We inspect and repair subsea power cables from our own ships, and we build the vehicles that we work with.
We need a light work class ROV: a tethered underwater robot with two arms, for work on cables and foundations.

1. Twelve vehicles a year.
2. It works in sea water down to 1,000 m.
3. It fits our launch frame: at most 1.7 m wide, 2.9 m long and 1.8 m high, and at most 2.2 t in air without extra tooling.
4. It hangs from one point on a 4.75 t bow shackle (pin 22 mm, jaw 31 mm).
5. Power comes down our 27 mm tether: 3,000 V three-phase for a main drive of 75 kW, a separate single-phase supply, and optical fibres.
6. It pushes with at least 4.5 kN ahead or sideways, and 2.5 kN upward.
7. It can be trimmed to float neutrally in sea water, and carries 1,500 N of extra tooling on its deck.
8. One arm does the fine work. It has seven functions, reaches at least 1.6 m from its base and lifts 120 kg at full reach.
9. The other arm grabs and holds. It has five functions, reaches at least 1.2 m from its base and lifts 180 kg at full reach.
10. It runs the hydraulic tools that our crews already own: three of them, at up to 210 bar and 12 l/min each, on one pair of couplers each in DN10, DN12 and DN16.
11. The pilot's cameras turn through at least 270 degrees and tilt through at least 160, and bring their own light.
12. It will knock against the ship, the launch frame and steelwork. Worn outer surfaces must be renewable on deck with hand tools.

The designer's answer:

**Oil or electricity**

The tools need oil at 210 bar, so a pump goes down whatever drives the propellers. Electric thrusters would add six drives of about 15 kW in dry housings for 100 bar. I use oil throughout: one 75 kW motor, a 125 cm³ pump and two valve packs.

For the push ahead I first try two thrusters along the keel and two across. I allow 1.96 kN each, so two give 3.9 kN, which is too little. Four at 45 degrees give 4 × 1.96 × 0.707 = 5.5 kN, both ahead and sideways. Two more stand upright, canted 12 degrees; at 1.57 kN each they lift 3.1 kN.

Each propeller is 290 mm across in a 296 mm bore. A 28 cm³ piston motor turns it directly, at 75 N m and 1,900 rpm, which is 14.9 kW. An ideal duct needs T^1.5 / (2√(ρA)) = 5.3 kW for 1.96 kN, so the allowance is reasonable but unproven. Four motors take 4 × 28 cm³ × 1,900 = 213 l/min. The pump gives 125 × 1,780 = 222 l/min, but only at reduced pressure, so all six thrusters can't run at full power together.

**Hanging and floating**

In air everything hangs on one shackle. With tooling, and a factor of two for the ship's heave, that is 2,150 × 9.81 × 2 = 42 kN. An 80 mm stainless post passes through a lift beam between two lengthwise spines. Four columns hang the base frame midway fore and aft of it, 890 mm apart. Each spine then sees 21.1 kN × 890 / 4 = 4.7 kN m. In 60 × 80 box of 10 mm wall that is 102 MPa, too near the 115 MPa or so that 6061 yields at beside a weld. Solid bar of the same outside brings it to 73 MPa, so the spines are solid and most other beams are box.

I estimate 1.46 m³ of foam. A moulded float would need a tool over two metres long for twelve floats a year. Instead, fourteen bought syntactic blocks of 650 × 500 × 150 mm, rated for 1,000 m, form the core. Routed foam makes the nose, sides, lids and fillers. All but a keel, which is screwed on from below, is bonded into one float, skinned, and held down by six M16 rods.

Most spaces need no pressure hull: thrusters, boxes, valve packs and camera head are full of oil, which spring-loaded compensators hold 0.7 bar above the sea. Of the housings that I make, only the electronics pod is dry. Its tube, 200 mm outside and 172 at the seal seats, carries 2 × 10.1 × 100² / (100² − 86²) = 78 MPa at 1,000 m, against 276 for 6061-T6.

**Two arms, one wrist**

A cylinder on a crank swings an elbow through little more than 120 degrees. The fine arm's forearm must fold flat against the upper arm, so its elbow, wrist pitch and yaw, and slew have vane actuators; the elbow turns 270 degrees. A cylinder lifts the shoulder. The upper arm's titanium plates splay from 82 to 148 mm apart, so that the 144 mm elbow drum passes between them.

A load of 120 kg is 1,177 N. My estimates for the links' own weight are added:

- Shoulder, arm level: 1,177 × 1.73 m + 550 = 2,590 N m; rated 3,700.
- Elbow: 1,177 × 0.92 + 155 = 1,240 N m; rated 1,300.
- Wrist pitch: 1,177 × 0.48 + 45 = 610 N m; rated 620.
- Slew, with the vehicle listing 10 degrees and the load 1.85 m from the slew axis: (1,177 × 1.85 + 610) × sin 10° = 480 N m; rated 1,200.

The grabber has cylinders for slew, lift and a 300 mm extension. An inner boom of 70 mm box slides on plastic pads. With 180 kg at full extension the shoulder needs 1,766 × 1.26 + 290 = 2,520 N m, of 3,100 rated with the boom level. Its slew needs 470 N m on the same list, of 740 at its weakest.

Both arms share one wrist housing, motor and bearing set. In the grabber a 63 mm piston pulls 58.9 kN through a T-bar. Each jaw takes half at 27.5 mm from its pivot, which leaves 4.0 kN at the grip, 201 mm out. With friction of 0.4 that holds 330 kg. Cutting the pressure to 80 bar would spare the parts but hold only 125 kg. So the force stays. The rod's M16 end then sees 58,900 / 157 = 375 MPa, and 316 stainless yields at 205. The rod is 17-4PH and the T-bar is hardened 420.

**Eyes, hoses and cables**

The camera head hangs under the top beam, ahead of the foam. Two 40 N m gearmotors turn it; the tilting part weighs about 7.5 kg, so even with its centre 100 mm off the axis it asks only 7 N m.

Oil and signals pass the arm's elbow and wrist through rotary unions in the actuators, so no hose spans those joints. The grabber's wrist hoses hang in a loop behind the boom, which rolls half the stroke as the boom extends. The cameras' leads drop through a laced sleeve, with slack below it.

**Making twelve a year**

Nothing here repays a mould. Frame parts are sawn or laser cut, drilled in jigs and TIG welded into a base, an upper frame and two side frames that bolt together. Arm housings are milled or turned, ducts and fenders routed from polyethylene. Motors, pump, valves, actuators, cylinders, bearings, cameras and sensors are bought.

The power unit, valve packs and grabber turret go onto the base first. The upper frame comes down over them with thrusters and pod already fitted, then come the side frames and top beam. The foam is lowered over the lift post. Fenders, fine arm, grabber boom and camera head follow, so they also come off first for service.

**Against the brief**

The model that follows still lacks the tooling's foam, the two larger cylinders with their mounts, the tools' higher pressure setting, a better steel for the T-bars, the stands and the last facings, which I name here. All hold up its release.

1. Twelve a year: not shown. Drilling jigs do without moulds or dies, but the hours and delivery times for one vehicle a month must be worked out.
2. 1,000 m: to be tested. The core blocks are rated for it; the routed foam is not yet, and must be proved at 100 bar, as must the pod. The parts list must still name a depth for the sonar, Doppler log, wrist camera and the pod's connectors.
3. Size and mass: size met, at 1.5 × 2.6 × 1.6 m; the 2,000 kg is an estimate, to be weighed before release.
4. Shackle: met; the eye is 20 mm thick with a 24 mm hole.
5. Supply: met; 75 kW draws about 18 A through a 30 A connector, the gland fits 27 mm, and single phase and fibres have their own leads.
6. Push: to be tested; 5.5 kN level and 3.1 kN up are estimates.
7. Trim: to be tested in a tank; I expect it to float about 7 kg light. The deck holds 1,500 N: even at its rear edge, 182 mm past the last beam, a 200 mm wide strip of the 15 mm plate sees 1,500 × 182 / 7,500 = 36 MPa. Taking off all six lead weights frees only about 1,030 N, so heavier tooling costs vertical thrust. It must bring its own foam, which lifts 1.025 − 0.38 = 0.645 kg a litre: 470 / 9.81 / 0.645 = 74 litres for 1,500 N. The buyer must still be asked whether the tooling can carry that.
8. Fine arm: functions met (slew, shoulder, elbow, pitch, yaw, roll, jaw); reach met, 1.85 m to the grip. Lift missed at the bottom of travel: 32 degrees below level the shoulder gives about 2,000 N m and needs 2,200. The pilot must draw the load in. The shoulder cylinder needs a 63 mm bore instead of 50, for 2,000 × (63/50)² = 3,170 N m; its room, pins, bushes and brackets must be worked out for 65 kN. With the arm level the wrist pitch has only 10 N m to spare and the elbow 60, on estimated weights, so these must be worked out and that lift tested.
9. Grabber: functions met (slew, lift, extension, roll, jaw); reach met, 1.35 m to the grip. Lift missed at the bottom: 20 degrees below level, fully extended, it gives about 2,000 N m of 2,370. Drawn in, it needs at most (1,766 × 0.96 + 290) × cos 20° = 1,870 N m, so by my estimates it lifts the load. Its lift cylinder needs the same bore and the same checks. At full force that puts 3,100 × (63/50)² = 4,920 N m on the 60 mm king post, or 232 MPa where 316 yields at 205, so the post is 17-4PH; its screws and the deck under it must be checked too.
10. Tools: couplers met, a pair in each size; flow met by 15 l/min valves. Pressure missed at full flow: the reducing valve gives 210 bar, and valves and hoses then lose some. The tools need a higher setting of their own, worked out from that loss and tested.
11. Cameras: met, 300 and 180 degrees, with lamps on the tilting head.
12. Renewable surfaces: met for bumpers, fenders and skids, which are held by recessed screws; the skids' screws face down, so the vehicle must be raised for them. Hands under 2 t on a hook can be crushed, so four 1 t stands must go with each vehicle and carry it under its columns for this work; they aren't in the model yet. Met too for the front posts above their knees, where 20 mm polyethylene facings are screwed over the welded faces, and for the plastic blocks above them. The foam would cover screws put in from inboard, so the blocks' screws sit under the cheek guards; with these off, the blocks come out forward. Missed for the posts' feet and knees, which are welded, and for the foam at the bow, which is bonded. They need screwed-on polyethylene facings as well. The fine arm's turret swings low over one foot, and foam takes no screws, so the facings' shape and hold must be worked out, clear of the camera head and the raised grabber.

Two jaw movements get only half the pressure, through reducing valves of 105 bar. At 210 bar the fine arm's jaw links would see about 350 MPa when the tips alone grip, and 316 yields at 205. At 105 bar the tips press with 2.3 kN, which still holds 185 kg, and each pair of links takes 2.27 × 57 / 13.2 = 9.8 kN on 2 × 27.8 mm², or 176 MPa; fatigue at their pin holes must still be worked out. If the grabber's fingers wedged while opening at 210 bar, 65 kN would pull on four M8 screws, about 450 MPa, and the titanium jaw body might start to yield. At 105 bar it is 33 kN and 225 MPa.

One weak spot remains: the 420 T-bars pit in sea water, so they must be inspected after every job, and before release need a steel that resists it better, such as 17-4PH, with thread and slots worked out for it.

design.py (build123d, millimetres) builds the pieces and their assembly, and ends with product, the parts list, where each made piece names the folder of its shop programs. Part 1 of 6:

FILE: design.py
"""Light work class ROV: 75 kW hydraulic, six thrusters, a seven-function arm and a five-function grabber.

+x is port, +y is aft, z is up. Sizes come first, then the pieces, then the benches on which they are
put together. A bench notes every screw that it sets, and holes() cuts those screws' holes in a piece.
"""
import math
from collections import defaultdict
from copy import copy as shallow

from build123d import *


# ---------------------------------------------------------------- hull
HALF_WIDTH, BOW, STERN = 750, -1300, 1300
FENDER, FENDER_SINK = 20, 10
SIDE, AFT = HALF_WIDTH - FENDER, STERN - FENDER  # the frame's outer faces
BOX_W, BOX_H, BOX_WALL, BOX_R = 60, 80, 10, 3
PLATE, THIN, THICK = 10, 6, 20
INNER = SIDE - BOX_W  # inner face of rails and posts
SKID = 20
FLOOR = SKID + BOX_H
BASE_BOW = -660
DECK, DECK_AFT = 15, -160
DECK_TOP = FLOOR + DECK
UPPER = 850  # underside of the upper frame
FOAM_SEAT = UPPER + BOX_H
COLUMN_X, COLUMN_Y = 320, (-130, 760)
FLOOR_BEAM_Y, FLOOR_BEAM_FLANGE, FLOOR_HOLE, FLOOR_HOLE_PITCH = (-400, 250, 560, 1010), 50, 34, 90
FORE_TRAY, AFT_TRAY, TRAY_X = (DECK_AFT + 2, 300), (560, AFT - 2), (380, INNER - 4)
CENTRE_TRAY, CENTRE_TRAY_X = (DECK_AFT + 2, AFT - 2), 260
LOG_Y = 1150
SPINE_X, FORE_BEAM_Y, LIFT_Y = 400, -450, 315
FORE_SIDE_BEAM, AFT_SIDE_BEAM = (FORE_BEAM_Y - BOX_W / 2, -205), (605, AFT)
LIFT_BEAM_W, LIFT_POST_D, LIFT_TOP, LIFT_EYE_H, LIFT_PLATE = 160, 80, 1600, 80, 150
LIFT_BORE, TETHER_Y, FLOOD_HOLE = LIFT_POST_D + 0.2, 445, 12
TOP_BEAM, TOP_BEAM_Z = (-1210, -1130), (1480, 1580)
TOP_RAIL_Z = (1380, 1460)
LOWER_BUMPER_DEPTH = 60
UPPER_BUMPER_SCREWS, LOWER_BUMPER_SCREWS = (135, 325, 515, 705), (125, 250, 695)
# Outlines in the side view are (y, z) or (y, z, corner radius).
POST_FRONT = [(-655, 112), (-405, 240, 120), (-718, 1290, 110), (-1190, 1403, 60), (-1198, TOP_BEAM_Z[0])]
POST_BACK = [(TOP_BEAM[1], TOP_BEAM_Z[0]), (-1120, 1452, 15), (-660, 1345, 60), (-325, 240, 200), (-305, FLOOR)]
POST_STRIP, POST_SLOT_Z, POST_NECK, POST_DRAIN, POST_DRAIN_Z = 5, (865, 1167), 1225, 24, 160
HORN, HORN_POCKET, HORN_SCREWS = 30, (18, 12), [(-1150, 1424), (-1030, 1397), (-880, 1362), (-705, 1316)]
HORN_X = SIDE - PLATE - HORN
POST_FACING, POST_FACING_SCREWS = (110, 1020), (150, 500, 890)  # along the post, from the corner of its knee
POST_HOLE, POST_HOLE_PITCH, POST_HOLE_FIRST, POST_LEAN = 38, 76, (-385, 296), 16.7
SOLE_Y, SOLE_SCREWS = (-575, -325), (-555, -450, -350)
BRACE = [(-620, 1578), (45, 945)]  # the cheek's sloping rear edge
CHEEK_ARCH = [(50, 858, 12), (-129, 890, 200), (-310, UPPER, 200)]
CHEEK_WINDOWS = [
    [(-1139, 1499), (-1118, 1455), (-957, 1420), (-945, 1499)],
    [(-672, 1499), (-672, 1397), (-540, 1397), (-640, 1499)],
    [(-700, 1346), (-630, 1238), (-372, 1238), (-478, 1346)],
    [(-609, 1190), (-577, 1081), (-218, 1081), (-325, 1190)],
    [(-560, 1032), (-530, 927), (-355, 927), (-234, 967), (-102, 967), (-167, 1032)],
]
CHEEK_SCREWS = [(-1180, 1546), (-862, 1546), (-684, 1546), (-582, 1505), (-495, 1425), (-250, 1190), (18, 912), (-560, 877),
                (-652, 1201), (-974, 1378), (-1092, 1408)]
POST_FENDER_SCREWS = [(-526, 768), (-440, 477), (-368, 180), (-560, 130)]
TOP_FENDER_SCREWS, LOW_FENDER_SCREWS = (-326, -17, 568, 922), (-630, -259, 128, 502, 897, 1255)
BADGE_FENDER_Y, STERN_SCREWS = 530, (-600, -200, 200, 600)
GUARD_D, GUARD_WALL, GUARD_Z, GUARD_Y, GUARD_LAP = 50, 10, 321, (-385, AFT - 2), 85
GUARD_SCREWS = (GUARD_Y[0] + 18, GUARD_Y[1] - 28)
REAR_POST_HOLE, REAR_POST_PITCH = 32, 62

# ---------------------------------------------------------------- buoyancy
CORE_W, CORE_T, CORE_H, FOAM_DENSITY = 650, 150, 500, 0.38  # a cast block of syntactic foam for 1000 m, and its g/cm3
FOAM_X, NOSE_X, CHIN_X, FOAM_TOP, FOAM_CREST = SIDE - PLATE - 2, HORN_X - 4, INNER - 4, 1460, 1545
NOSE_Y, NOSE_BACK, NOSE_FACE, NOSE_BLEND = -775, -487, [(-573, 854), (-695, 1282)], 130
BROW_Y, BROW_Z, BROW_GAP, BROW_END_R, BROW_NOTCH, NOSE_RECESS_Y = -950, (1335, 1476), 135, 15, (250, 1452), -668
CHIN_BOTTOM, KEEL_BOTTOM, KEEL_X, KEEL_END, KEEL_SINK, KEEL_SCREWS = 840, 770, 300, -200, 20, (-110, -40, 40, 110)
SCALLOP_R, SCALLOP_Y, SCALLOP_RISE = 215, -570, 13  # round the bow thrusters' wash; it rises toward the bow, in degrees
BELLY_Y, BELLY_BOTTOM, BELLY_R, SKIRT_BOTTOM, FOAM_EDGE_R, RECESS_LIP = (-200, 150), 785, 70, 795, 30, 20
FILLERS = {"Foam short filler": (220, 78), "Foam deep filler": (320, 140), "Foam long filler": (415, 110)}  # long and deep
RECESS_Y, RECESS_X, BULKHEAD, FOAM_AFT = (85, 545), 305, 52, 1258
WELL_X, WELL_Y = 46, (265, 495)  # round the lift post and the tether
FOAM_RIB, TIE_GROOVE, TIE_DISC, TIE_SINK, TIE_ROD_L = 61, 26, 90, 20, 640

# ---------------------------------------------------------------- thrusters: z runs from the motor to the cap
DUCT_D, DUCT_BORE, DUCT_L, DUCT_SCREW_R = 338, 296, 145, 160
PROPELLER_D, PROPELLER_PITCH, BLADES, HUB_D, HUB_Z = 290, 200, 3, 62, (46, 96)
BLADE_THICKNESS, BLADE_EDGE, BLADE_FLARE, BLADE_SWEEP = (12, 4), 2, 8, 48  # at root and tip; the sweep is in degrees each way
PEDESTAL_R, PEDESTAL, PEDESTAL_SCREW_X, PEDESTAL_SCREW_Z = 186, 15, 68, (-85, -40)
HOUSING_D, HOUSING_NOSE, HOUSING_BACK, FLANGE_D, MOTOR_SCREW_R = 72, 36, -45, 112, 46
SHAFT_D, SHAFT_SEAT, BEARING_Z, SEAL_Z = 25, 20, (-37, 16), (21, 29)
PROPELLER_KEY_Z, MOTOR_KEY_Z, KEY_W, KEY_L, KEYWAY_TOP = 71, -55, 6, 25, SHAFT_SEAT / 2 + 2.8
MOTOR_END, MOTOR_PORTS, MOTOR_PORT_Y = -205, (-15, 15), 56
THRUSTER_X, THRUSTER_Y, THRUSTER_Z, VECTOR = 515, (-350, 1070), UPPER - PEDESTAL_R, 45
VERTICAL_X, VERTICAL_Z, CANT = 535, 1280, 12
PAD_L, STAND_W, STAND_L, SHIM = 170, 170, 335, 0.5

# ---------------------------------------------------------------- pins, cylinders and wrists of both arms
PIN, BUSH_D, EYE_D, EYE_W = 20, 23, 40, 25
ROD_PIN, ROD_EYE_D, ROD_EYE_W = 32, 44, 38
PIN_WASHERS = {"Pin washer": (10, 20, 2.5), "Rod pin washer": (12, 25, 3)}  # its screw's thread and length, and its thickness
ARM_RAM = dict(bore=50, tube=56, rod=25, barrel=300, closed=490, stroke=203, ports=(36, 52))
LIFT_RAM = dict(bore=50, tube=58, rod=25, barrel=245, closed=282, stroke=169, ports=(44, 66))
SLEW_RAM = dict(bore=32, tube=40, rod=16, barrel=230, closed=306, stroke=177, ports=(68, 200))
EXTEND_RAM = dict(bore=32, tube=40, rod=20, barrel=400, closed=500, stroke=300, ports=())
WRIST_D, WRIST_L, WRIST_BORE, WRIST_PLATE, WRIST_SCREW_R, WRIST_NOSE = 120, 148, 94, 12, 53.5, 12
WRIST_SCREW_ANGLES, WRIST_PEG_R, WRIST_MOTOR_L = (-33, -11, 11, 33, 147, 169, 191, 213), 20, 50
FRONT_BEARING, REAR_BEARING, THRUSTER_BEARING = (75, 105, 20, 16), (50, 80, 20, 15.5), (25, 47, 15, 11.5)  # 32915, 32010, 32005: bore, outside, width, cup's width
WRIST_CUP_Z, WRIST_NUT, WRIST_SEAL, JAW_SEAT = (83, 116), (70, 11), (85, 105, 10), WRIST_L + 1
JAW_RAMS, PISTON_Z, LINK_SINK = {"arm": (40, 23.5), "grabber": (63, 14)}, 94, 5  # bore and stroke
JAW_BASE_D, JAW_BASE, JAW_SCREWS, JAW_DOWEL = 98, 8, (8.5, 32), 12
LEVER_W, JAW_BODY_W, JAW_BLADE = {"arm": 32, "grabber": 48}, {"arm": 56, "grabber": 77}, 20
JAW_PIVOT, JAW_DRIVE, T_BAR_Z, T_BAR_HUB = (43, 199), (15.5, 187), JAW_SEAT + JAW_BASE + 1, 16
JAW_KNEE, IDLER_SHIFT, JAW_TIP, JAW_TIP_W, T_BAR_SHOULDER = (26, 259), (-16, 8), 316, 34, T_BAR_Z + 12
FINGER, FINGER_SPACER, FINGER_SCREWS, FINGER_TIP = 20, 22, [(46, 286), (46, 335)], (-8, 512, 7)
FINGER_BACK, FINGER_HOLLOW, TOOTH_PITCH, TEETH = (-55, 392, 120), (-64, 390, 98), 4.5, 17  # arcs as (x, y, radius); the pitch is in degrees

# ---------------------------------------------------------------- seven-function arm: a link's x runs along it, z along its pins
ARM_AT, ARM_SHOULDER, ARM_RAM_FOOT = (-580, -640), (-116, 238), (-179, 142)
TURRET_D, TURRET_Z, SLEW_D, SLEW_POST, SLEW_SCREW_R = 140, (140, 270), 120, 56, 46
TURRET_PORTS = [(-17, 13), (-17, 0), (-17, -13)]
UPPER_ARM, UPPER_ARM_RISE, ARM_RAM_EYE = 816, 82, (595, 8)
SHOULDER_GAP, ELBOW_GAP, ARM_SPLAY = 82, 148, (66, 560)  # the plates splay, so that the drum passes between them
ARM_BACK_U, ARM_BACK_V, ARM_BACK_SCREWS, ARM_CLAMP_U = (80, 545), -47, range(100, 545, 85), (260, 460)
ARM_WINDOWS, ARM_WINDOW_PITCH, ARM_RIB, ARM_RIB_RISE, ARM_WINDOW_V = 8, 52, 14, 44, (-30, 34)
VANE_D, VANE_EYE, VANE_FLANGE, VANE_PORT_R = 96, 53, (80, 6), 29
ELBOW_VANE = dict(width=ELBOW_GAP - 2, chamber=(86, 130), rotor=48, square=30)
SLEW_VANE = dict(chamber=(108, 80), rotor=SLEW_POST)
WRIST_VANE = dict(width=74, chamber=(86, 58), rotor=40, square=24)
KEEPER, KEEPER_R, KEEPER_TAIL = 4, 20, 38
FOREARM, FOREARM_OFFSET, FOREARM_TUCK, FOREARM_D = 438, 114, 2, 126
DRUM_D, DRUM_U, DRUM_LID, DRUM_SCREW_R, COLLAR = 144, (-VANE_EYE, 116), 6, 64, 58
FLAT_START, FLAT_SLOPE, FOREARM_WAIST, BADGE = 45, 9, 156, (110, 34)  # the flats are measured from the pitch axis
VALVE_ROOM, FOREARM_SPIGOT, FOREARM_SCREW_R, FOREARM_BORE = (112, 100), (104, 5), 41, (40, 180)  # diameter and depth
ROOM_CORD, ROOM_REBATE = 2, (2.7, 1.6)  # the O-rings round the lid's and the forearm's spigot, and their room, wide and high
KNUCKLE, FORK_GAP, FORK_W, HAND_FORK = 110, WRIST_VANE["width"] + 2, 2 * VANE_EYE, 72
ARM_ROLL = -40

# ---------------------------------------------------------------- five-function grabber
GRABBER_AT, GRABBER_SHOULDER, GRABBER_RAM_FOOT = (397, -580), (-86, 239), (-148, 155)
KING_D, KING_FLANGE, HUB_BLOCK, HUB_BLOCK_Y, HUB_BLOCK_Z, RAM_FORK_W = 60, 16, 84, (-112, 42), (133, 233), 56
KING_BUSH_D, KING_BUSH_FLANGE, KING_ROOT_R, KING_FOOT_R, KING_SCREW_R = 65, 73, 2, 57, 45
TILLER, TILLER_ANGLE, TILLER_TOP, SLEW_ANCHOR = 110, 157.5, 148, (244, 322)
CLEVIS_W, CLEVIS_THROAT, RAM_Z = 32, 64, (HUB_BLOCK_Z[0] + TILLER_TOP) / 2
BOOM_RISE, BOOM_OFFSET, BOOM_RAM_EYE, BOOM_HEEL = 78, -40, (371, 63), (25, -48)
BOOM, BOOM_BAR, BOOM_U, BOOM_PLATE = 88, 16, (90, 505), 25  # BOOM is the room between its plates and bars
BOOM_POCKETS, BOOM_POCKET_PITCH, BOOM_RIB, BOOM_RIB_RISE, BOOM_POCKET_DEPTH = 5, 82, 14, 55, 16
BOOM_SCREWS = (105, 181, 257, 333, 409, 485)
SLIDER, SLIDER_WALL, SLIDER_U = 70, 5, (50, 551)
WEAR_PAD_U, WEAR_PAD_PEGS, WEAR_PEG = (200, 500), (240, 455), (28, 5)
GRABBER_ROLL = 38
HOSE_LANES, FEED_LANES, HOSE_CLAMP_U, HOSE_LOOP_D = (-15, -5, 5, 15), (-37, -23, 23, 37), 400, 64
WRIST_PORTS, DRAIN_LANE, DRAIN_OVER = (-20, -10, 10, 20, 0), -47, 7  # the drain has the last port, and is laced onto the other hoses
SLEW_GUARD_AT, SLEW_GUARD_SIZE = (590, -618), (146, 40, 120)

# ---------------------------------------------------------------- camera head
PAN_Y, PAN, TILT_Z = -1020, 28, 963
BRACKET_X, SHELF_Z, BRACKET_Y = 109, 1197, (-1195, -925)
HEAD_W, HEAD_Z, HEAD_BORE, HEAD_CAP, HEAD_SCREW_R = 112, (908, 1128), 76, 8, 44
NECK_Z, TILT_ARM_X, SHAFT_FLATS = 1143, 71, 18
HEAD_JOURNAL = SHAFT_D - 0.02  # the gearmotors' shafts are ground to 25 f6: the 6005 bearings slide on, up to a shoulder
CAMERA_X, CAMERA_FEET, HEAD_LAMP_DROP = 140, 80, 98
LAMP_D, LAMP_L, LAMP_FOOT, LAMP_SCREWS = 70, 100, 48, (-15, 15)
SONAR_Y, SONAR_Z = -1140, (1297, 1412)
DEPTH_AT, SHELF_TAIL_R = (-36, -812), 11
LAMP_BRACKET_L, LAMP_DROP = 120, 75
FLOOD_X, FLOOD_TOE, FLOOD_DIP, FLOOD_FACE, FLOOD_PIVOT, FLOOD_FOOT = 668, 20, 45, (105, 100), (-112, 84), (11, 15)  # it toes in and dips by degrees

# ---------------------------------------------------------------- machinery
MOTOR_D, MOTOR_Y, MOTOR_Z, MOTOR_FEET, BELL_L = 340, (-140, 540), 300, 200, 170
PACK_W, PACK_L, PACK_T, PACK_X = 150, 470, 90, 440
LID_Y, LID_H, LID_SINK, LID_EDGE_R, GASKET, GASKET_SET = (70, PACK_L), 88, 13, 4, 3, 2.6
SIGHT_X, SIGHT_W, SIGHT_L, SIGHT_LAP, SIGHT_GLASS = 36, 10, 320, 5, 4
BANK_H, BOARD_W, BOARD_L, BOARD_T, BOARD_HOLES = 48, 90, 150, 1.6, (40, 70)
BOARD_INLET, BOARD_BUS, OUTLET_X, OUTLET_PITCH = (20, 59), (20, -61), 37, 16
TOOL_STATIONS, THRUSTER_STATIONS, PORT_Z = (10, 32), (6, 54), (25, 62)  # count and pitch
PLUG_COLLAR = (27, 4)  # diameter and height; under a valve pack it lies in a hole of the tray
POD_D, POD_BORE, POD_Y, POD_X, POD_Z, POD_CAP = 200, 170, (745, 1255), 140, 700, 25
SADDLE, CHASSIS_DROP = 30, 42
TERMINAL_BOX, TERMINAL_BOX_Y = (170, 250, 90), 150
FILTER_PORT, FILTER_PORT_Z = 90, (385, 435)
RELIEF_OUTLET = (45, 0, 64)  # on the relief valve
RESERVOIR, COMPENSATOR = (236, 255), (130, 300)  # diameter and height
TRIM_X, TRIM_Y, TRIM_H = 205, (105, 295, 570, 760, 950, 1140), 96
COUPLER_BLOCK, COUPLER_AT, COUPLER_PITCH, ISOLATOR_AT = (110, 50, 270), (-95, -300), 62, (-605, -390)
COUPLER_ROWS = {"Large coupler": (66, 170, 36), "Medium coupler": (116, 140, 32), "Small coupler": (166, 98, 28)}  # height, length and diameter
SPARE_PORTS = [(x + shift, z) for z, shift in ((197, 0), (220, 14), (243, 0)) for x in (-27, 24)]

PITCH = {3: 0.5, 4: 0.7, 5: 0.8, 6: 1, 8: 1.25, 10: 1.5, 12: 1.75, 14: 1.5, 16: 2, 22: 1.5, 27: 2, 36: 1.5, 50: 1.5}
CLEARANCE = {3: 3.2, 4: 4.5, 5: 5.5, 6: 6.6, 8: 9, 10: 11, 12: 13.5, 16: 17.5}
CAP_HEAD = {3: (5.5, 2.5), 4: (7, 3), 5: (8.5, 4), 6: (10, 5), 8: (13, 6), 10: (16, 8), 12: (18, 10), 16: (24, 14)}  # ISO 4762: head, key
CAPTIVE_WASHER = {6: (12, 1.6), 8: (16, 1.6), 10: (20, 2)}  # ISO 7089: diameter, thickness
PRESS, BEARING_PRESS = 0.02, 0.012  # on the diameter

X, Y, Z = Vector(1, 0, 0), Vector(0, 1, 0), Vector(0, 0, 1)
CUT = Mode.SUBTRACT
SIDES = {1: "Port", -1: "Starboard"}
drilled = defaultdict(dict)  # piece: its screw holes, as (mouth, way in, diameter, depth, tapped)


# ================================================================ sketches and features
def polar(radius, angle):
    return radius * math.cos(math.radians(angle)), radius * math.sin(math.radians(angle))


def ring(radius, count, first=0):
    return [polar(radius, first + 360 * k / count) for k in range(count)]


def corners_of(x, y):
    return [(-x, -y), (x, -y), (x, y), (-x, y)]


def face_of(bends, on):
    """A face from (start, middle, end) at each corner, with straight lines between the corners."""
    edges = []
    for (a, m, b), following in zip(bends, bends[1:] + bends[:1]):
        if (a - b).length > 1e-6:
            edges.append(Edge.make_three_point_arc(a, m, b))
        if (b - following[0]).length > 1e-6:
            edges.append(Edge.make_line(b, following[0]))
    return on * Face(Wire(edges))


def outline(corners, on=Plane.XY):
    """A sketch through corners (x, y) or (x, y, radius)."""
    points, bends = [Vector(c[0], c[1]) for c in corners], []
    for k, corner in enumerate(corners):
        p, radius = points[k], corner[2] if len(corner) > 2 else 0
        back, ahead = (points[k - 1] - p).normalized(), (points[(k + 1) % len(points)] - p).normalized()
        half = math.radians(back.get_angle(ahead)) / 2
        middle = p + (back + ahead).normalized() * (radius / math.sin(half) - radius) if radius else p
        bends.append((p + back * (radius / math.tan(half)), middle, p + ahead * (radius / math.tan(half))))
    return face_of(bends, on)


def belt(circles, on=Plane.XY):
    """A sketch drawn anticlockwise round circles (x, y, radius); a negative radius is a hollow corner."""
    normals, bends = [], []
    for a, b in zip(circles, circles[1:] + circles[:1]):
        normals.append(math.atan2(b[1] - a[1], b[0] - a[0]) - math.acos((a[2] - b[2]) / math.dist(a[:2], b[:2])))
    for k, (x, y, radius) in enumerate(circles):
        sweep = (normals[k] - normals[k - 1]) % math.tau - (math.tau if radius < 0 else 0)
        angles = [normals[k - 1] + sweep * part for part in (0, 0.5, 1)]
        bends.append(tuple(Vector(x + radius * math.cos(t), y + radius * math.sin(t)) for t in angles))
    return face_of(bends, on)


def oblong(x, y, radius=0, on=Plane.XY):
    return outline([(x[0], y[0], radius), (x[1], y[0], radius), (x[1], y[1], radius), (x[0], y[1], radius)], on)


def beside(path, gap):
    """An open path of corners, moved to its left by gap."""
    points, moved = [Vector(c[0], c[1]) for c in path], []
    ways = [(b - a).normalized() for a, b in zip(points, points[1:])]
    for corner, p, a, b in zip(path, points, ways[:1] + ways, ways + ways[-1:]):
        q = p + Z.cross(a + b) * (gap / (1 + a.dot(b)))
        moved.append((q.X, q.Y, corner[2] - math.copysign(1, a.cross(b).Z) * gap) if len(corner) > 2 else (q.X, q.Y))
    return moved


def folded(path, thickness, length):
    """Sheet that lies to the left of a path in (y, z), centred on x."""
    extrude(outline(path + beside(path, thickness)[::-1], Plane.YZ), length / 2, both=True)


def turned(profile, mode=Mode.ADD):
    """A profile of (radius, z), revolved about z."""
    revolve(outline(profile, Plane.XZ), Axis.Z, mode=mode)


def block(x, y, z, radius=0, mode=Mode.ADD):
    extrude(oblong(x, y, radius, Plane.XY.offset(z[0])), z[1] - z[0], Z, mode=mode)


def drillings(d, starts, way, depth):
    """Holes that end in the drill's point."""
    boss(d, starts, way, depth, CUT)
    add([Solid.make_cone(d / 2, 0, 0.3 * d, Plane(Vector(start) + way * depth, z_dir=way)) for start in starts], mode=CUT)


def boss(d, starts, way, length, mode=Mode.ADD):
    """Round bosses, or with CUT round holes."""
    add([Solid.make_cylinder(d / 2, length, Plane(start, z_dir=way)) for start in starts], mode=mode)


def through(d, spots, mode=CUT):
    boss(d, [(x, y, -500) for x, y in spots], Z, 1000, mode)


def holes(piece):
    """The clearance holes, counterbores and tapped holes of the screws that meet this piece."""
    for d in sorted({hole[2] for hole in drilled[piece].values()}):
        add([Solid.make_cylinder(d / 2, depth, Plane(mouth, z_dir=way)) for mouth, way, size, depth, _ in drilled[piece].values() if size == d], mode=CUT)


def both(size):
    return -size / 2, size / 2


def span(ends):
    return ends[1] - ends[0]


def middle(ends):
    return (ends[0] + ends[1]) / 2


def on_line(line, z):
    """The point at height z on a line through two (y, z) points."""
    (y0, z0, *_), (y1, z1, *_) = line
    return y0 + (y1 - y0) * (z - z0) / (z1 - z0), z


def flat(piece, sketch, thickness, windows=()):
    with BuildPart() as plate:
        extrude(sketch, thickness, Z)
        if windows:
            extrude(list(windows), thickness, Z, mode=CUT)
        holes(piece)
    return plate.part


def box_section(piece, x, w=BOX_W, h=BOX_H, wall=BOX_WALL, flood=0, way=Z):
    """Box section along x, from x[0] to x[1]. One that is closed at both ends floods and drains by holes so far from each end."""
    with BuildPart() as beam:
        with BuildSketch(Plane.YZ.offset(x[0])):
            RectangleRounded(w, h, BOX_R)
            Rectangle(w - 2 * wall, h - 2 * wall, mode=CUT)
        extrude(amount=span(x))
        if flood:
            boss(FLOOD_HOLE, [X * at - way * h for at in (x[0] + flood, x[1] - flood)], way, 2 * h, CUT)
        holes(piece)
    return beam.part


def round_part(piece, profile):
    with BuildPart() as part:
        turned(profile)
        holes(piece)
    return part.part


def sleeve(bore, outside, z):
    return round_part(None, [(bore / 2, z[0]), (outside / 2, z[0]), (outside / 2, z[1]), (bore / 2, z[1])])


def keyed(d, at, length, mode=Mode.ADD):
    """A round cartridge, or its seat, along the plane's normal, with a half-round key toward the plane's x."""
    boss(d, [at.origin], at.z_dir, length, mode)
    boss(22, [at.origin + at.x_dir * (d / 2 - 4)], at.z_dir, length, mode)


# ================================================================ base frame
RAIL_Y = (BASE_BOW + BOX_W, AFT)
CHANNEL_R = 12  # outside radius of the bends in 5 mm sheet
FLOOR_BEAM = [(FLOOR_BEAM_FLANGE, BOX_H / 2), (0, BOX_H / 2, CHANNEL_R), (0, -BOX_H / 2, CHANNEL_R), (FLOOR_BEAM_FLANGE, -BOX_H / 2)]
SLEW_GUARD = [(-SLEW_GUARD_SIZE[0] / 2, SLEW_GUARD_SIZE[1]), *[(y, 0, CHANNEL_R) for y in both(SLEW_GUARD_SIZE[0])], (SLEW_GUARD_SIZE[0] / 2, SLEW_GUARD_SIZE[1])]


def make_base_rail():
    return box_section("Base rail", RAIL_Y, flood=45, way=Y)


def make_bow_beam():
    return box_section("Bow beam", both(2 * SIDE), flood=85)


def make_stern_beam():
    return box_section("Stern beam", both(2 * INNER), flood=40)


def make_column_beam():
    return box_section("Column beam", both(2 * INNER))


def make_beam_plug():
    """Welded into a box section or a front post, to take screws"""
    return flat("Beam plug", oblong(both(BOX_H - 2 * BOX_WALL), both(BOX_W - 2 * BOX_WALL), 2), THICK)


def make_floor_beam():
    with BuildPart() as beam:
        folded(FLOOR_BEAM, POST_STRIP, 2 * INNER)
        boss(FLOOR_HOLE, [(FLOOR_HOLE_PITCH * (k - 6.5), 0, 0) for k in range(14)], Y, POST_STRIP, CUT)
    return beam.part


def make_deck():
    """The tongue at the starboard bow carries the arm."""
    edge, tongue = INNER - 2, ARM_AT[1] - TURRET_D / 2 - 4
    sketch = outline([(-edge, tongue, 10), (ARM_AT[0] + 80, tongue, 10), (ARM_AT[0] + 130, BASE_BOW, 20), (edge, BASE_BOW, 5),
                      (edge, DECK_AFT - 8, 5), (-edge, DECK_AFT - 8, 5)])
    return flat("Deck", sketch, DECK)


def make_deck_doubler():
    """Under the grabber's king post, between the bow beam and the first floor beam"""
    return flat("Deck doubler", oblong(both(280), (BASE_BOW + BOX_W, FLOOR_BEAM_Y[0] - 12), 3), THICK)


def make_centre_tray():
    """Carries the power unit"""
    drains = [oblong((-120, 120), (y, y + 180), 40) for y in (-40, 330, 800)] + [oblong(both(84), (LOG_Y - 42, LOG_Y + 42), 42)]
    return flat("Centre tray", oblong(both(2 * CENTRE_TRAY_X), CENTRE_TRAY, 20), DECK, drains)


def tray(piece, y):
    return flat(piece, oblong(both(span(TRAY_X)), y, 20), DECK)


def make_fore_tray():
    return tray("Fore tray", FORE_TRAY)


def make_aft_tray():
    return tray("Aft tray", AFT_TRAY)


def make_slew_guard():
    """Stands on the deck ahead of the grabber's slew cylinder."""
    with BuildPart() as guard:
        folded(SLEW_GUARD, POST_STRIP, SLEW_GUARD_SIZE[2])
        boss(14, [(0, 0, 0)], Z, POST_STRIP, CUT)
    return guard.part


# ================================================================ upper frame
SIDE_BEAM_X = SIDE - PLATE - BOX_W / 2
SPINE_Y = (FORE_BEAM_Y + BOX_W / 2, AFT - BOX_W)
PAD_X = (SPINE_X + BOX_W / 2, SIDE_BEAM_X - BOX_W / 2)


def make_fore_side_beam():
    return box_section("Fore side beam", FORE_SIDE_BEAM)


def make_aft_side_beam():
    return box_section("Aft side beam", AFT_SIDE_BEAM)


def make_fore_cross_beam():
    return box_section("Fore cross beam", both(2 * PAD_X[1]), flood=40)


def make_aft_cross_beam():
    return box_section("Aft cross beam", both(2 * PAD_X[1]), flood=40)


def make_spine():
    """Solid bar: the whole weight hangs on its middle"""
    with BuildPart() as spine:
        block(SPINE_Y, both(BOX_W), both(BOX_H))
        holes("Spine")
    return spine.part


def make_inner_beam():
    return box_section("Inner beam", both(2 * SPINE_X - BOX_W), flood=50)


def make_lift_beam():
    """Solid bar; its bore takes the lift post's side load"""
    with BuildPart() as beam:
        Box(2 * SPINE_X - BOX_W, LIFT_BEAM_W, BOX_H)
        through(LIFT_BORE, [(0, 0)])
        holes("Lift beam")
    return beam.part


def make_lift_plate():
    """On the post's foot, under the lift beam"""
    return flat("Lift plate", oblong(both(LIFT_PLATE), both(LIFT_PLATE), 12), THICK)


def make_tether_cleat():
    """Takes the tether's pull off its gland"""
    depth = TETHER_Y - LIFT_Y - LIFT_BEAM_W / 2
    with BuildPart() as cleat:
        block(both(64), (0, depth + 20), both(60), 4)
        through(27, [(0, depth)])
        holes("Tether cleat")
    return cleat.part


def make_column():
    return box_section("Column", (FLOOR, UPPER), flood=40)


def make_thruster_pad():
    return flat("Thruster pad", oblong(PAD_X, both(PAD_L), 3), THICK)


def make_thruster_stand():
    """Flat bar, mitred to lean inboard on the spine"""
    with BuildPart() as stand:
        mitre = THICK / 2 * math.tan(math.radians(CANT))
        extrude(outline([(mitre, -THICK / 2), (STAND_L, -THICK / 2), (STAND_L, THICK / 2), (-mitre, THICK / 2)]), STAND_W / 2, both=True)
        holes("Thruster stand")
    return stand.part


def make_lift_post():
    r, top = LIFT_POST_D / 2, LIFT_TOP - LIFT_EYE_H - UPPER
    return round_part("Lift post", [(0, 0), (r - 1, 0), (r, 1), (r, top - 1), (r - 1, top), (0, top)])


def make_lift_eye():
    """Takes a 4.75 t bow shackle: pin 22, jaw 31"""
    r = 36
    with BuildPart() as eye:
        extrude(belt([(-r, 0, 0), (r, 0, 0), (0, LIFT_EYE_H - r, r)]), THICK, Z)
        through(24, [(0, LIFT_EYE_H - r)])
    return eye.part


# ================================================================ side frames, drawn in (y, z)
POST_FOOT = [(POST_FRONT[0][0], FLOOR)]
POST_SHIN = POST_FRONT[:2] + [on_line(POST_FRONT[1:3], POST_NECK)]
STRIP_PATH = beside(POST_SHIN, 0.2)
POST_UP = (Vector(0, *STRIP_PATH[2][:2]) - Vector(0, *STRIP_PATH[1][:2])).normalized()
POST_OUT = X.cross(POST_UP)
POST_WEB_X = (INNER + PLATE, SIDE - PLATE)
POST_CAP_Y = (-1190, TOP_BEAM[1] - 2)


def make_post_outer_plate():
    """The cranked front post, with the brace that carries the cheek guard."""
    waist = on_line(POST_BACK[2:4], UPPER)
    sketch = outline(POST_FOOT + POST_FRONT + [(POST_FRONT[-1][0], BRACE[0][1]), (*BRACE[0], 40), (*BRACE[1], 20), (BRACE[1][0], CHEEK_ARCH[0][1] + 2, 10),
                                               *CHEEK_ARCH[1:], (*waist, 15)] + POST_BACK[3:])
    window = outline([(-1135, 1518, 8), POST_BACK[1], POST_BACK[2], (*on_line(POST_BACK[2:4], 922), 8), (-22, 922, 8), (-648, 1518, 15)])
    return flat("Post outer plate", sketch, PLATE, [window])


def make_post_inner_plate():
    with BuildPart() as plate:
        extrude(outline(POST_FOOT + POST_SHIN + [on_line(POST_BACK[2:4], POST_NECK)] + POST_BACK[3:]), PLATE, Z)
        steps = [polar(POST_HOLE_PITCH * k, 90 + POST_LEAN) for k in range(13)]
        through(POST_HOLE, [(POST_HOLE_FIRST[0] + y, POST_HOLE_FIRST[1] + z) for y, z in steps])
    return plate.part


def make_post_strip():
    """The bright front face of the post, rolled at its knee."""
    with BuildPart() as strip:
        folded(STRIP_PATH, POST_STRIP, BOX_W)
        for z in POST_SLOT_Z:
            with BuildSketch(Plane((0, *on_line(STRIP_PATH[1:3], z)), x_dir=POST_UP, z_dir=POST_OUT)):
                SlotOverall(62, 28)
            extrude(amount=2 * POST_STRIP, both=True, mode=CUT)
        toe = X.cross(Vector(0, *STRIP_PATH[1][:2]) - Vector(0, *STRIP_PATH[0][:2])).normalized()
        boss(POST_DRAIN, [Vector(0, *on_line(STRIP_PATH[:2], POST_DRAIN_Z)) - toe], toe, 2 * POST_STRIP, CUT)
        holes("Post strip")
    return strip.part


def make_post_sole():
    """Between the post's plates, for the screws from the base rail"""
    return flat("Post sole", oblong(both(span(POST_WEB_X)), SOLE_Y, 2), THICK)


def make_post_cap():
    """On the post's outer plate, for the screws from the top beam"""
    return flat("Post cap", oblong(both(span(POST_WEB_X)), POST_CAP_Y, 2), THICK)


def make_aft_plate():
    """The top rail, the upright behind the foam and the strap on the aft side beam."""
    low, high = TOP_RAIL_Z
    sketch = outline([on_line(BRACE, high), on_line(BRACE, low), (AFT - 40, low, 15), (AFT - 40, FOAM_SEAT, 15), (BADGE_FENDER_Y, FOAM_SEAT, 5),
                      (BADGE_FENDER_Y, UPPER, 5), (AFT, UPPER), (AFT, high)])
    return flat("Aft plate", sketch, PLATE)


def make_rear_post():
    with BuildPart() as post:
        add(box_section("Rear post", (FLOOR, UPPER)))
        for k in range(11):
            z = 800 - k * REAR_POST_PITCH
            block((z - REAR_POST_HOLE / 2, z + REAR_POST_HOLE / 2), both(REAR_POST_HOLE), (BOX_H / 2 - BOX_WALL, BOX_H / 2), 8, CUT)
    return post.part


def make_top_beam():
    return box_section("Top beam", both(2 * (SIDE - PLATE)), span(TOP_BEAM), span(TOP_BEAM_Z), flood=190)


def make_stern_rail():
    with BuildPart() as rail:
        Box(2 * (SIDE - PLATE), THICK, span(TOP_RAIL_Z))
        holes("Stern rail")
    return rail.part


def make_guard_tube():
    """Halved at each end to lie on the posts."""
    with BuildPart() as tube:
        boss(GUARD_D, [(GUARD_Y[0], 0, 0)], X, span(GUARD_Y))
        boss(GUARD_D - 2 * GUARD_WALL, [(GUARD_Y[0], 0, 0)], X, span(GUARD_Y), CUT)
        for lap in ((GUARD_Y[0], GUARD_Y[0] + GUARD_LAP), (GUARD_Y[1] - GUARD_LAP, GUARD_Y[1])):
            block(lap, both(GUARD_D), (-GUARD_D, GUARD_D / 2 - FENDER), mode=CUT)
        holes("Guard tube")
    return tube.part


# ================================================================ fenders
UPPER_BUMPER = (TOP_BEAM[0] - BOW, span(TOP_BEAM_Z), 16, 2 * HALF_WIDTH)  # depth, height, wall, length
LOWER_BUMPER = (LOWER_BUMPER_DEPTH, BOX_H, 14, 2 * SIDE)
LOW_FENDER_TOP, TOP_FENDER_Z = FLOOR + 4, (1372, 1470)
CHEEK_FRONT = beside(POST_FRONT, POST_STRIP + 3)
CHEEK_BRACE = beside(BRACE, 4)


def d_section(depth, height, wall):
    """Outside and hollow of a D fender in (y, z), its flat back on y = 0."""
    radius = min(height / 2 - 2, depth - 15)
    return [[(-inset, height / 2 - inset, 2), (inset - depth, height / 2 - inset, radius - inset),
             (inset - depth, inset - height / 2, radius - inset), (-inset, inset - height / 2, 2)] for inset in (0, wall)]


def bumper(piece, depth, height, wall, length):
    with BuildPart() as part:
        for corners, mode in zip(d_section(depth, height, wall), (Mode.ADD, CUT)):
            extrude(outline(corners, Plane.YZ), length / 2, both=True, mode=mode)
        holes(piece)
    return part.part


def make_upper_bumper():
    return bumper("Upper bumper", *UPPER_BUMPER)


def make_lower_bumper():
    return bumper("Lower bumper", *LOWER_BUMPER)


def cheek_guard(side):
    """Ladder windows, a sunk oval for the badge, and a groove inside the rim."""
    piece, face = f"{SIDES[side]} cheek guard", FENDER if side > 0 else 0
    sketch = outline([(TOP_BEAM[0], TOP_BEAM_Z[1]), (*on_line(CHEEK_BRACE, TOP_BEAM_Z[1]), 60), (*on_line(CHEEK_BRACE, 945), 30), *CHEEK_ARCH,
                      on_line(CHEEK_FRONT[1:3], UPPER), CHEEK_FRONT[2], (TOP_BEAM[0], 1400, 65)])
    groove = [(-1136, 1521), (-642, 1521, 30), (-50, 958)]
    with BuildPart() as cheek:
        add(flat(piece, sketch, FENDER, [outline([(*corner, 6.5) for corner in window]) for window in CHEEK_WINDOWS]))
        extrude(oblong((-930, -690), (1402, 1498), 48, Plane.XY.offset(face)), 4, both=True, mode=CUT)
        slot = [(*c[:2], c[2] if len(c) > 2 else 3.5) for c in beside(groove, 4) + beside(groove, -4)[::-1]]
        extrude(outline(slot, Plane.XY.offset(face)), 4, both=True, mode=CUT)
    return cheek.part


def post_fender(side):
    top, notch = UPPER - 1, [GUARD_Z + way * (GUARD_D / 2 + 2) for way in (-1, 1)]
    back = POST_BACK[2:4]
    sketch = outline([(-672, LOW_FENDER_TOP + 1), (-305, LOW_FENDER_TOP + 1), (-325, 240, 100), on_line(back, notch[0]), (GUARD_Y[0] - 2, notch[0], 7),
                      (GUARD_Y[0] - 2, notch[1], 7), on_line(back, notch[1]), on_line(back, top), on_line(CHEEK_FRONT[1:3], top), CHEEK_FRONT[1],
                      (-672, LOW_FENDER_TOP + 8)])
    return flat(f"{SIDES[side]} post fender", sketch, FENDER)


def horn(side):
    """Carries the line of the post on from the bright strip to the top beam."""
    front, foot, top, lip, ledge = beside(POST_FRONT, POST_STRIP), POST_NECK + 1, TOP_BEAM_Z[0] - 1, POST_CAP_Y[0] - 1, POST_BACK[1][1] - 3
    sketch = outline([on_line(front[1:3], foot), *front[2:4], on_line(front[3:], top), (lip, top), (lip, ledge, 10.5), on_line(POST_BACK[1:3], ledge), POST_BACK[2],
                      on_line(POST_BACK[2:4], foot)])
    return flat(f"{SIDES[side]} horn", sketch, HORN)


def top_fender(side):
    low, high = TOP_FENDER_Z
    edge = beside(CHEEK_BRACE, 1)
    return flat(f"{SIDES[side]} top fender", outline([on_line(edge, high), on_line(edge, low), (AFT, low), (AFT, high)]), FENDER)


def badge_fender(side):
    y = BADGE_FENDER_Y
    sketch = outline([(y, 825, 8), (y + 60, 825, 8), (y + 80, UPPER, 15), (AFT, UPPER), (AFT, FOAM_SEAT), (965, FOAM_SEAT, 10), (955, 965, 10),
                      (600, 965, 10), (590, FOAM_SEAT, 10), (y, FOAM_SEAT, 8)])
    with BuildPart() as fender:
        add(flat(f"{SIDES[side]} badge fender", sketch, FENDER))
        extrude(oblong((625, 930), (872, 950), 15, Plane.XY.offset(FENDER if side > 0 else 0)), 3, both=True, mode=CUT)
    return fender.part


def make_port_cheek_guard():
    return cheek_guard(1)


def make_starboard_cheek_guard():
    return cheek_guard(-1)


def make_port_post_fender():
    return post_fender(1)


def make_starboard_post_fender():
    return post_fender(-1)


def make_port_horn():
    return horn(1)


def make_starboard_horn():
    return horn(-1)


def make_port_top_fender():
    return top_fender(1)


def make_starboard_top_fender():
    return top_fender(-1)


def make_port_badge_fender():
    return badge_fender(1)


def make_starboard_badge_fender():
    return badge_fender(-1)


def make_post_facing():
    """Takes the knocks for the post's welded front"""
    return flat("Post facing", oblong(POST_FACING, both(BOX_W - 2), 5), FENDER)


def make_low_fender():
    return flat("Low fender", oblong((-675, AFT), both(BOX_H + 8), 3), FENDER)


def make_stern_fender():
    return flat("Stern fender", oblong(both(2 * INNER - 4), both(BOX_H), 3), FENDER)


def make_corner_fender():
    return flat("Corner fender", oblong((SKID, TOP_FENDER_Z[1]), both(HALF_WIDTH - INNER), 5), FENDER)


def make_skid():
    return flat("Skid", oblong((BASE_BOW + 40, AFT - 10), both(BOX_W), 25), SKID)


# ================================================================ buoyancy: routed blocks, bonded to one unit and skinned
CREST = [(-665, FOAM_CREST), (-632, FOAM_CREST - 8, 60), (-545, FOAM_TOP, 60)]
BROW_FOOT = on_line([NOSE_FACE[1][::-1], (BROW_Z[0], BROW_Y)], NOSE_Y)[::-1]
BROW_TOP = [(BROW_Y, BROW_Z[1], 12), (NOSE_Y, FOAM_CREST)]
NOSE = [(NOSE_BACK, KEEL_BOTTOM), (*on_line(NOSE_FACE, KEEL_BOTTOM), 12), (*NOSE_FACE[1], NOSE_BLEND), BROW_FOOT, (NOSE_Y, FOAM_CREST), *CREST, (NOSE_BACK, FOAM_TOP)]
BROW = [BROW_FOOT, (BROW_Y, BROW_Z[0], 55), *BROW_TOP]
FORE_BAY, AFT_BAY = (NOSE_BACK, RECESS_Y[0]), (RECESS_Y[1] + BULKHEAD, FOAM_AFT)
FORE_ROWS, AFT_ROWS = (CORE_T, FOAM_RIB, CORE_T, FOAM_RIB, CORE_T), (CORE_T, CORE_T, FOAM_RIB, CORE_T, CORE_T)
CORE_TOP = FOAM_SEAT + CORE_H


def rows_of(bay, rows):
    """The middle and the thickness of each row of blocks or rib in a bay."""
    return [(bay[0] + sum(rows[:k]) + row / 2, row) for k, row in enumerate(rows)]


def foam_lid(bay, rows):
    spots = [(side * SPINE_X, y) for side in SIDES for y, row in rows_of(bay, rows) if row == FOAM_RIB]
    with BuildPart() as lid:
        block(both(2 * CORE_W), bay, (CORE_TOP, FOAM_TOP))
        boss(25, [(x, y, CORE_TOP) for x, y in spots], Z, FOAM_TOP - CORE_TOP, CUT)
        boss(TIE_DISC + 6, [(x, y, FOAM_TOP) for x, y in spots], -Z, TIE_SINK, CUT)
    return lid.part

def scallops(rise):
    """Cuts the way for each bow thruster's wash."""
    for side in SIDES:
        wash = Vector(-side * math.cos(math.radians(VECTOR)), -math.sin(math.radians(VECTOR)))
        centre = Vector(side * THRUSTER_X, THRUSTER_Y[0], THRUSTER_Z) + wash * ((SCALLOP_Y - THRUSTER_Y[0]) / wash.Y)
        way = wash * math.cos(math.radians(rise)) + Z * math.sin(math.radians(rise))
        add(Solid.make_cylinder(SCALLOP_R, 6 * SCALLOP_R, Plane(centre - way * 4 * SCALLOP_R, x_dir=Z.cross(way).cross(way), z_dir=way)), mode=CUT)


def make_foam_nose():
    """Leans out over the bow, with a scallop over each thruster and a recess behind the camera bracket."""
    with BuildPart() as nose:
        extrude(outline(NOSE, Plane.YZ), NOSE_X, both=True)
        for side in SIDES:
            waste = [(KEEL_X + 30, 0), (KEEL_X + 30, CHIN_BOTTOM), (CHIN_X, CHIN_BOTTOM), (CHIN_X, POST_NECK + 15, 11), (HALF_WIDTH, POST_NECK + 15), (HALF_WIDTH, 0)]
            extrude(outline([(side * x, *rest) for x, *rest in waste], Plane.XZ), -BOW, both=True, mode=CUT)
        scallops(SCALLOP_RISE)
        block(both(2 * BROW_GAP), (BROW_Y, NOSE_RECESS_Y), (UPPER, FOAM_CREST), mode=CUT)
    return nose.part


def foam_brow(side):
    """Rounded at its inner end, and notched there for the leads that run under the top beam."""
    with BuildPart() as brow:
        extrude(outline(BROW, Plane.YZ.offset(side * BROW_GAP)), NOSE_X - BROW_GAP, X * side)
        block(both(2 * BROW_NOTCH[0]), (BOW, 0), (BROW_NOTCH[1], FOAM_CREST), mode=CUT)
        end = brow.faces().sort_by(Axis.X)[0 if side > 0 else -1]
        fillet([edge for edge in end.edges() if edge.center().Y < NOSE_Y - 1 and edge.center().Z < BROW_NOTCH[1] - 1], BROW_END_R)
    return brow.part


def make_port_foam_brow():
    return foam_brow(1)


def make_starboard_foam_brow():
    return foam_brow(-1)


def make_foam_keel():
    """Carries the nose's underside and its scallops on under the frame."""
    with BuildPart() as keel:
        extrude(outline([(-KEEL_X, NOSE_BACK), (KEEL_X, NOSE_BACK), (KEEL_X, KEEL_END, 60), (-KEEL_X, KEEL_END, 60)], Plane.XY.offset(KEEL_BOTTOM)), UPPER - KEEL_BOTTOM, Z)
        scallops(0)
        holes("Foam keel")
    return keel.part


def make_foam_core_block():
    with BuildPart() as foam:
        block(both(CORE_W), both(CORE_T), (0, CORE_H))
    return foam.part


def make_foam_rib():
    """Stands between two rows of blocks, with a groove for each tie rod"""
    with BuildPart() as foam:
        block(both(2 * CORE_W), both(FOAM_RIB), (0, CORE_H))
        for side in SIDES:
            block([side * SPINE_X + x for x in both(TIE_GROOVE)], (-TIE_GROOVE / 2, FOAM_RIB), (0, CORE_H), mode=CUT)
    return foam.part


def make_foam_fore_lid():
    return foam_lid(FORE_BAY, FORE_ROWS)


def foam_side(side):
    """Fills the side behind the cranked post, and laps the nose; its edge is rounded into the thruster recess."""
    back, thickness, lip = beside(POST_BACK, 4), FOAM_X - CORE_W, RECESS_Y[0] + RECESS_LIP
    sketch = outline([(*on_line(back[2:4], FOAM_SEAT), 10), (lip, FOAM_SEAT), (lip, FOAM_TOP), *CREST[::-1], *BROW_TOP[::-1], (BROW_Y, 1420, 10), back[2]])
    with BuildPart() as foam:
        extrude(sketch, thickness, Z * side)
        block((BOW, NOSE_BACK), (0, LIFT_TOP), both(2 * (NOSE_X - CORE_W)), mode=CUT)
        fillet(foam.faces().sort_by(Axis.Z)[-1 if side > 0 else 0].edges().sort_by(Axis.X)[-1], FOAM_EDGE_R)
    return foam.part


def make_port_foam_side():
    return foam_side(1)


def make_starboard_foam_side():
    return foam_side(-1)


def make_foam_waist():
    """One of two halves between the thruster recesses."""
    with BuildPart() as foam:
        block((0, RECESS_X), both(span(RECESS_Y)), both(FOAM_TOP - FOAM_SEAT))
        well = [y - middle(RECESS_Y) for y in WELL_Y]
        block((0, WELL_X), well, both(FOAM_TOP - FOAM_SEAT), mode=CUT)
    return foam.part


def make_foam_bulkhead():
    """The rear wall of the recesses; it reaches down outboard of the spines, and its free edges are rounded."""
    skirt = PAD_X[0] + 4
    half = [(skirt, FOAM_SEAT + 1, 12), (skirt, SKIRT_BOTTOM), (FOAM_X, SKIRT_BOTTOM, FOAM_EDGE_R + 10), (FOAM_X, FOAM_TOP)]
    with BuildPart() as foam:
        extrude(outline(half + [(-c[0], *c[1:]) for c in half[::-1]]), BULKHEAD, Z)
        fillet([edge for edge in foam.faces().sort_by(Axis.Z)[-1].edges() if abs(edge.center().X) > skirt + 1], FOAM_EDGE_R)
    return foam.part


def make_foam_aft_lid():
    return foam_lid(AFT_BAY, AFT_ROWS)


def make_foam_quarter():
    """The side of the aft bay, rounded at the stern."""
    with BuildPart() as foam:
        extrude(outline([(AFT_BAY[0], 0), (AFT_BAY[1], 0), (AFT_BAY[1], FOAM_X - CORE_W, FOAM_EDGE_R), (AFT_BAY[0], FOAM_X - CORE_W)], Plane.XZ), (FOAM_TOP - FOAM_SEAT) / 2, both=True)
    return foam.part


BELLY_X = (PAD_X[0] + 5, FOAM_X)


def make_foam_belly():
    """Bulges down under the cheek guard, rounded all over."""
    with BuildPart() as foam:
        block(both(span(BELLY_X)), both(span(BELLY_Y)), (0, FOAM_SEAT - BELLY_BOTTOM))
        fillet(foam.edges().group_by(Axis.Z)[0] + foam.edges().filter_by(Axis.Z), BELLY_R)
    return foam.part


def make_foam_aft_filler():
    """Hangs between a spine and a side beam"""
    with BuildPart() as foam:
        block(both(span(PAD_X) - 10), both(240), (0, FOAM_SEAT - SKIRT_BOTTOM), 30)
    return foam.part


def foam_filler(piece):
    """Hangs between the spines"""
    length, depth = FILLERS[piece]
    with BuildPart() as foam:
        block(both(2 * SPINE_X - BOX_W - 10), both(length), (-depth, 0), 30)
    return foam.part


def make_foam_short_filler():
    return foam_filler("Foam short filler")


def make_foam_deep_filler():
    return foam_filler("Foam deep filler")


def make_foam_long_filler():
    return foam_filler("Foam long filler")


def make_tie_disc():
    with BuildPart() as disc:
        Cylinder(TIE_DISC / 2, THIN, align=(Align.CENTER, Align.CENTER, Align.MIN))
        through(CLEARANCE[16], [(0, 0)])
    return disc.part


# ================================================================ thruster
SPIDER_ARMS = (210, 330)
DUCT_BACK, DUCT_LIP = (3, 8), (8, 12)  # the radii of its outer and its inner edge at each end
SHAFT_END = 122
JOURNAL, BEARING_SEAT = SHAFT_D + BEARING_PRESS, 47 - BEARING_PRESS  # for the 32005 and 6005 bearings


def make_duct():
    outside, inside = DUCT_D / 2, DUCT_BORE / 2
    return round_part("Duct", [(inside, 0, DUCT_BACK[1]), (outside, 0, DUCT_BACK[0]), (outside, DUCT_L, DUCT_LIP[0]), (inside, DUCT_L, DUCT_LIP[1])])


def make_spider():
    """Three arms from the bearing housing to the duct; the wide one carries the pedestal."""
    top = PEDESTAL_R - PEDESTAL
    with BuildPart() as spider:
        Cylinder(FLANGE_D / 2, THICK, align=(Align.CENTER, Align.CENTER, Align.MIN))
        extrude(outline([(-25, 40), (25, 40), (52, top), (-52, top)]), THICK, Z)
        for angle in SPIDER_ARMS:
            extrude(belt([(*polar(45, angle), 11), (*polar(DUCT_SCREW_R, angle), 10)]), THICK, Z)
        extrude(belt([(0, 85, 10), (0, 125, 18)]), THICK, Z, mode=CUT)
        through(HOUSING_D + 0.5, [(0, 0)])
        holes("Spider")
    return spider.part


def make_pedestal():
    """Its screws stand beside the motor, where a key reaches them with the foam in place"""
    return flat("Pedestal", oblong(both(2 * PEDESTAL_SCREW_X + 32), (-25, 8 - PEDESTAL_SCREW_Z[0]), 12), PEDESTAL)


def make_bearing_housing():
    """Oil-filled, with seats for two 32005 bearings and two 25 x 40 seals."""
    r, back, nose = HOUSING_D / 2, HOUSING_BACK, HOUSING_NOSE
    return round_part("Bearing housing", [
        (29, back), (FLANGE_D / 2, back), (FLANGE_D / 2, -THICK), (r, -THICK), (r, nose - 1), (r - 1, nose), (20.5, nose), (20, nose - 1), (20, SEAL_Z[0]),
        (18, SEAL_Z[0]), (18, BEARING_Z[1]), (BEARING_SEAT / 2, BEARING_Z[1]), (BEARING_SEAT / 2, BEARING_Z[0] + 0.5), (24, BEARING_Z[0]), (28, BEARING_Z[0]), (28, back + 1.5)])


def make_seal_retainer():
    return round_part("Seal retainer", [(14, 0), (HOUSING_D / 2 - 1, 0), (HOUSING_D / 2 - 1, 4), (14, 4)])


def keyway(z, depth):
    extrude(oblong(both(KEY_W), (z - KEY_L / 2, z + KEY_L / 2), KEY_W / 2, Plane.XZ.offset(-SHAFT_SEAT / 2)), depth, both=True, mode=CUT)


def make_propeller_shaft():
    """Keyed to DIN 6885 at both ends, with an M16 thread for the propeller nut"""
    r, seat, tail = JOURNAL / 2, SHAFT_SEAT / 2 - 0.01, MOTOR_KEY_Z - 17
    collar = (BEARING_Z[0] + 15, BEARING_Z[1] - 15)
    with BuildPart() as shaft:
        turned([(0, tail), (seat - 1, tail), (seat, tail + 1), (seat, BEARING_Z[0]), (r - 0.5, BEARING_Z[0]), (r, BEARING_Z[0] + 1), (r, collar[0]),
                (15.5, collar[0]), (15.5, collar[1]), (r, collar[1]), (r, HUB_Z[0] - 2), (r - 0.5, HUB_Z[0]), (seat, HUB_Z[0]), (seat, HUB_Z[1] - 7),
                (seat - 1, HUB_Z[1] - 6), (6.5, HUB_Z[1] - 6), (6.5, HUB_Z[1] - 2), (8, HUB_Z[1] - 2), (8, SHAFT_END - 1.5), (6.5, SHAFT_END), (0, SHAFT_END)])
        for z in (PROPELLER_KEY_Z, MOTOR_KEY_Z):
            keyway(z, 3.5)
        holes("Propeller shaft")
    return shaft.part
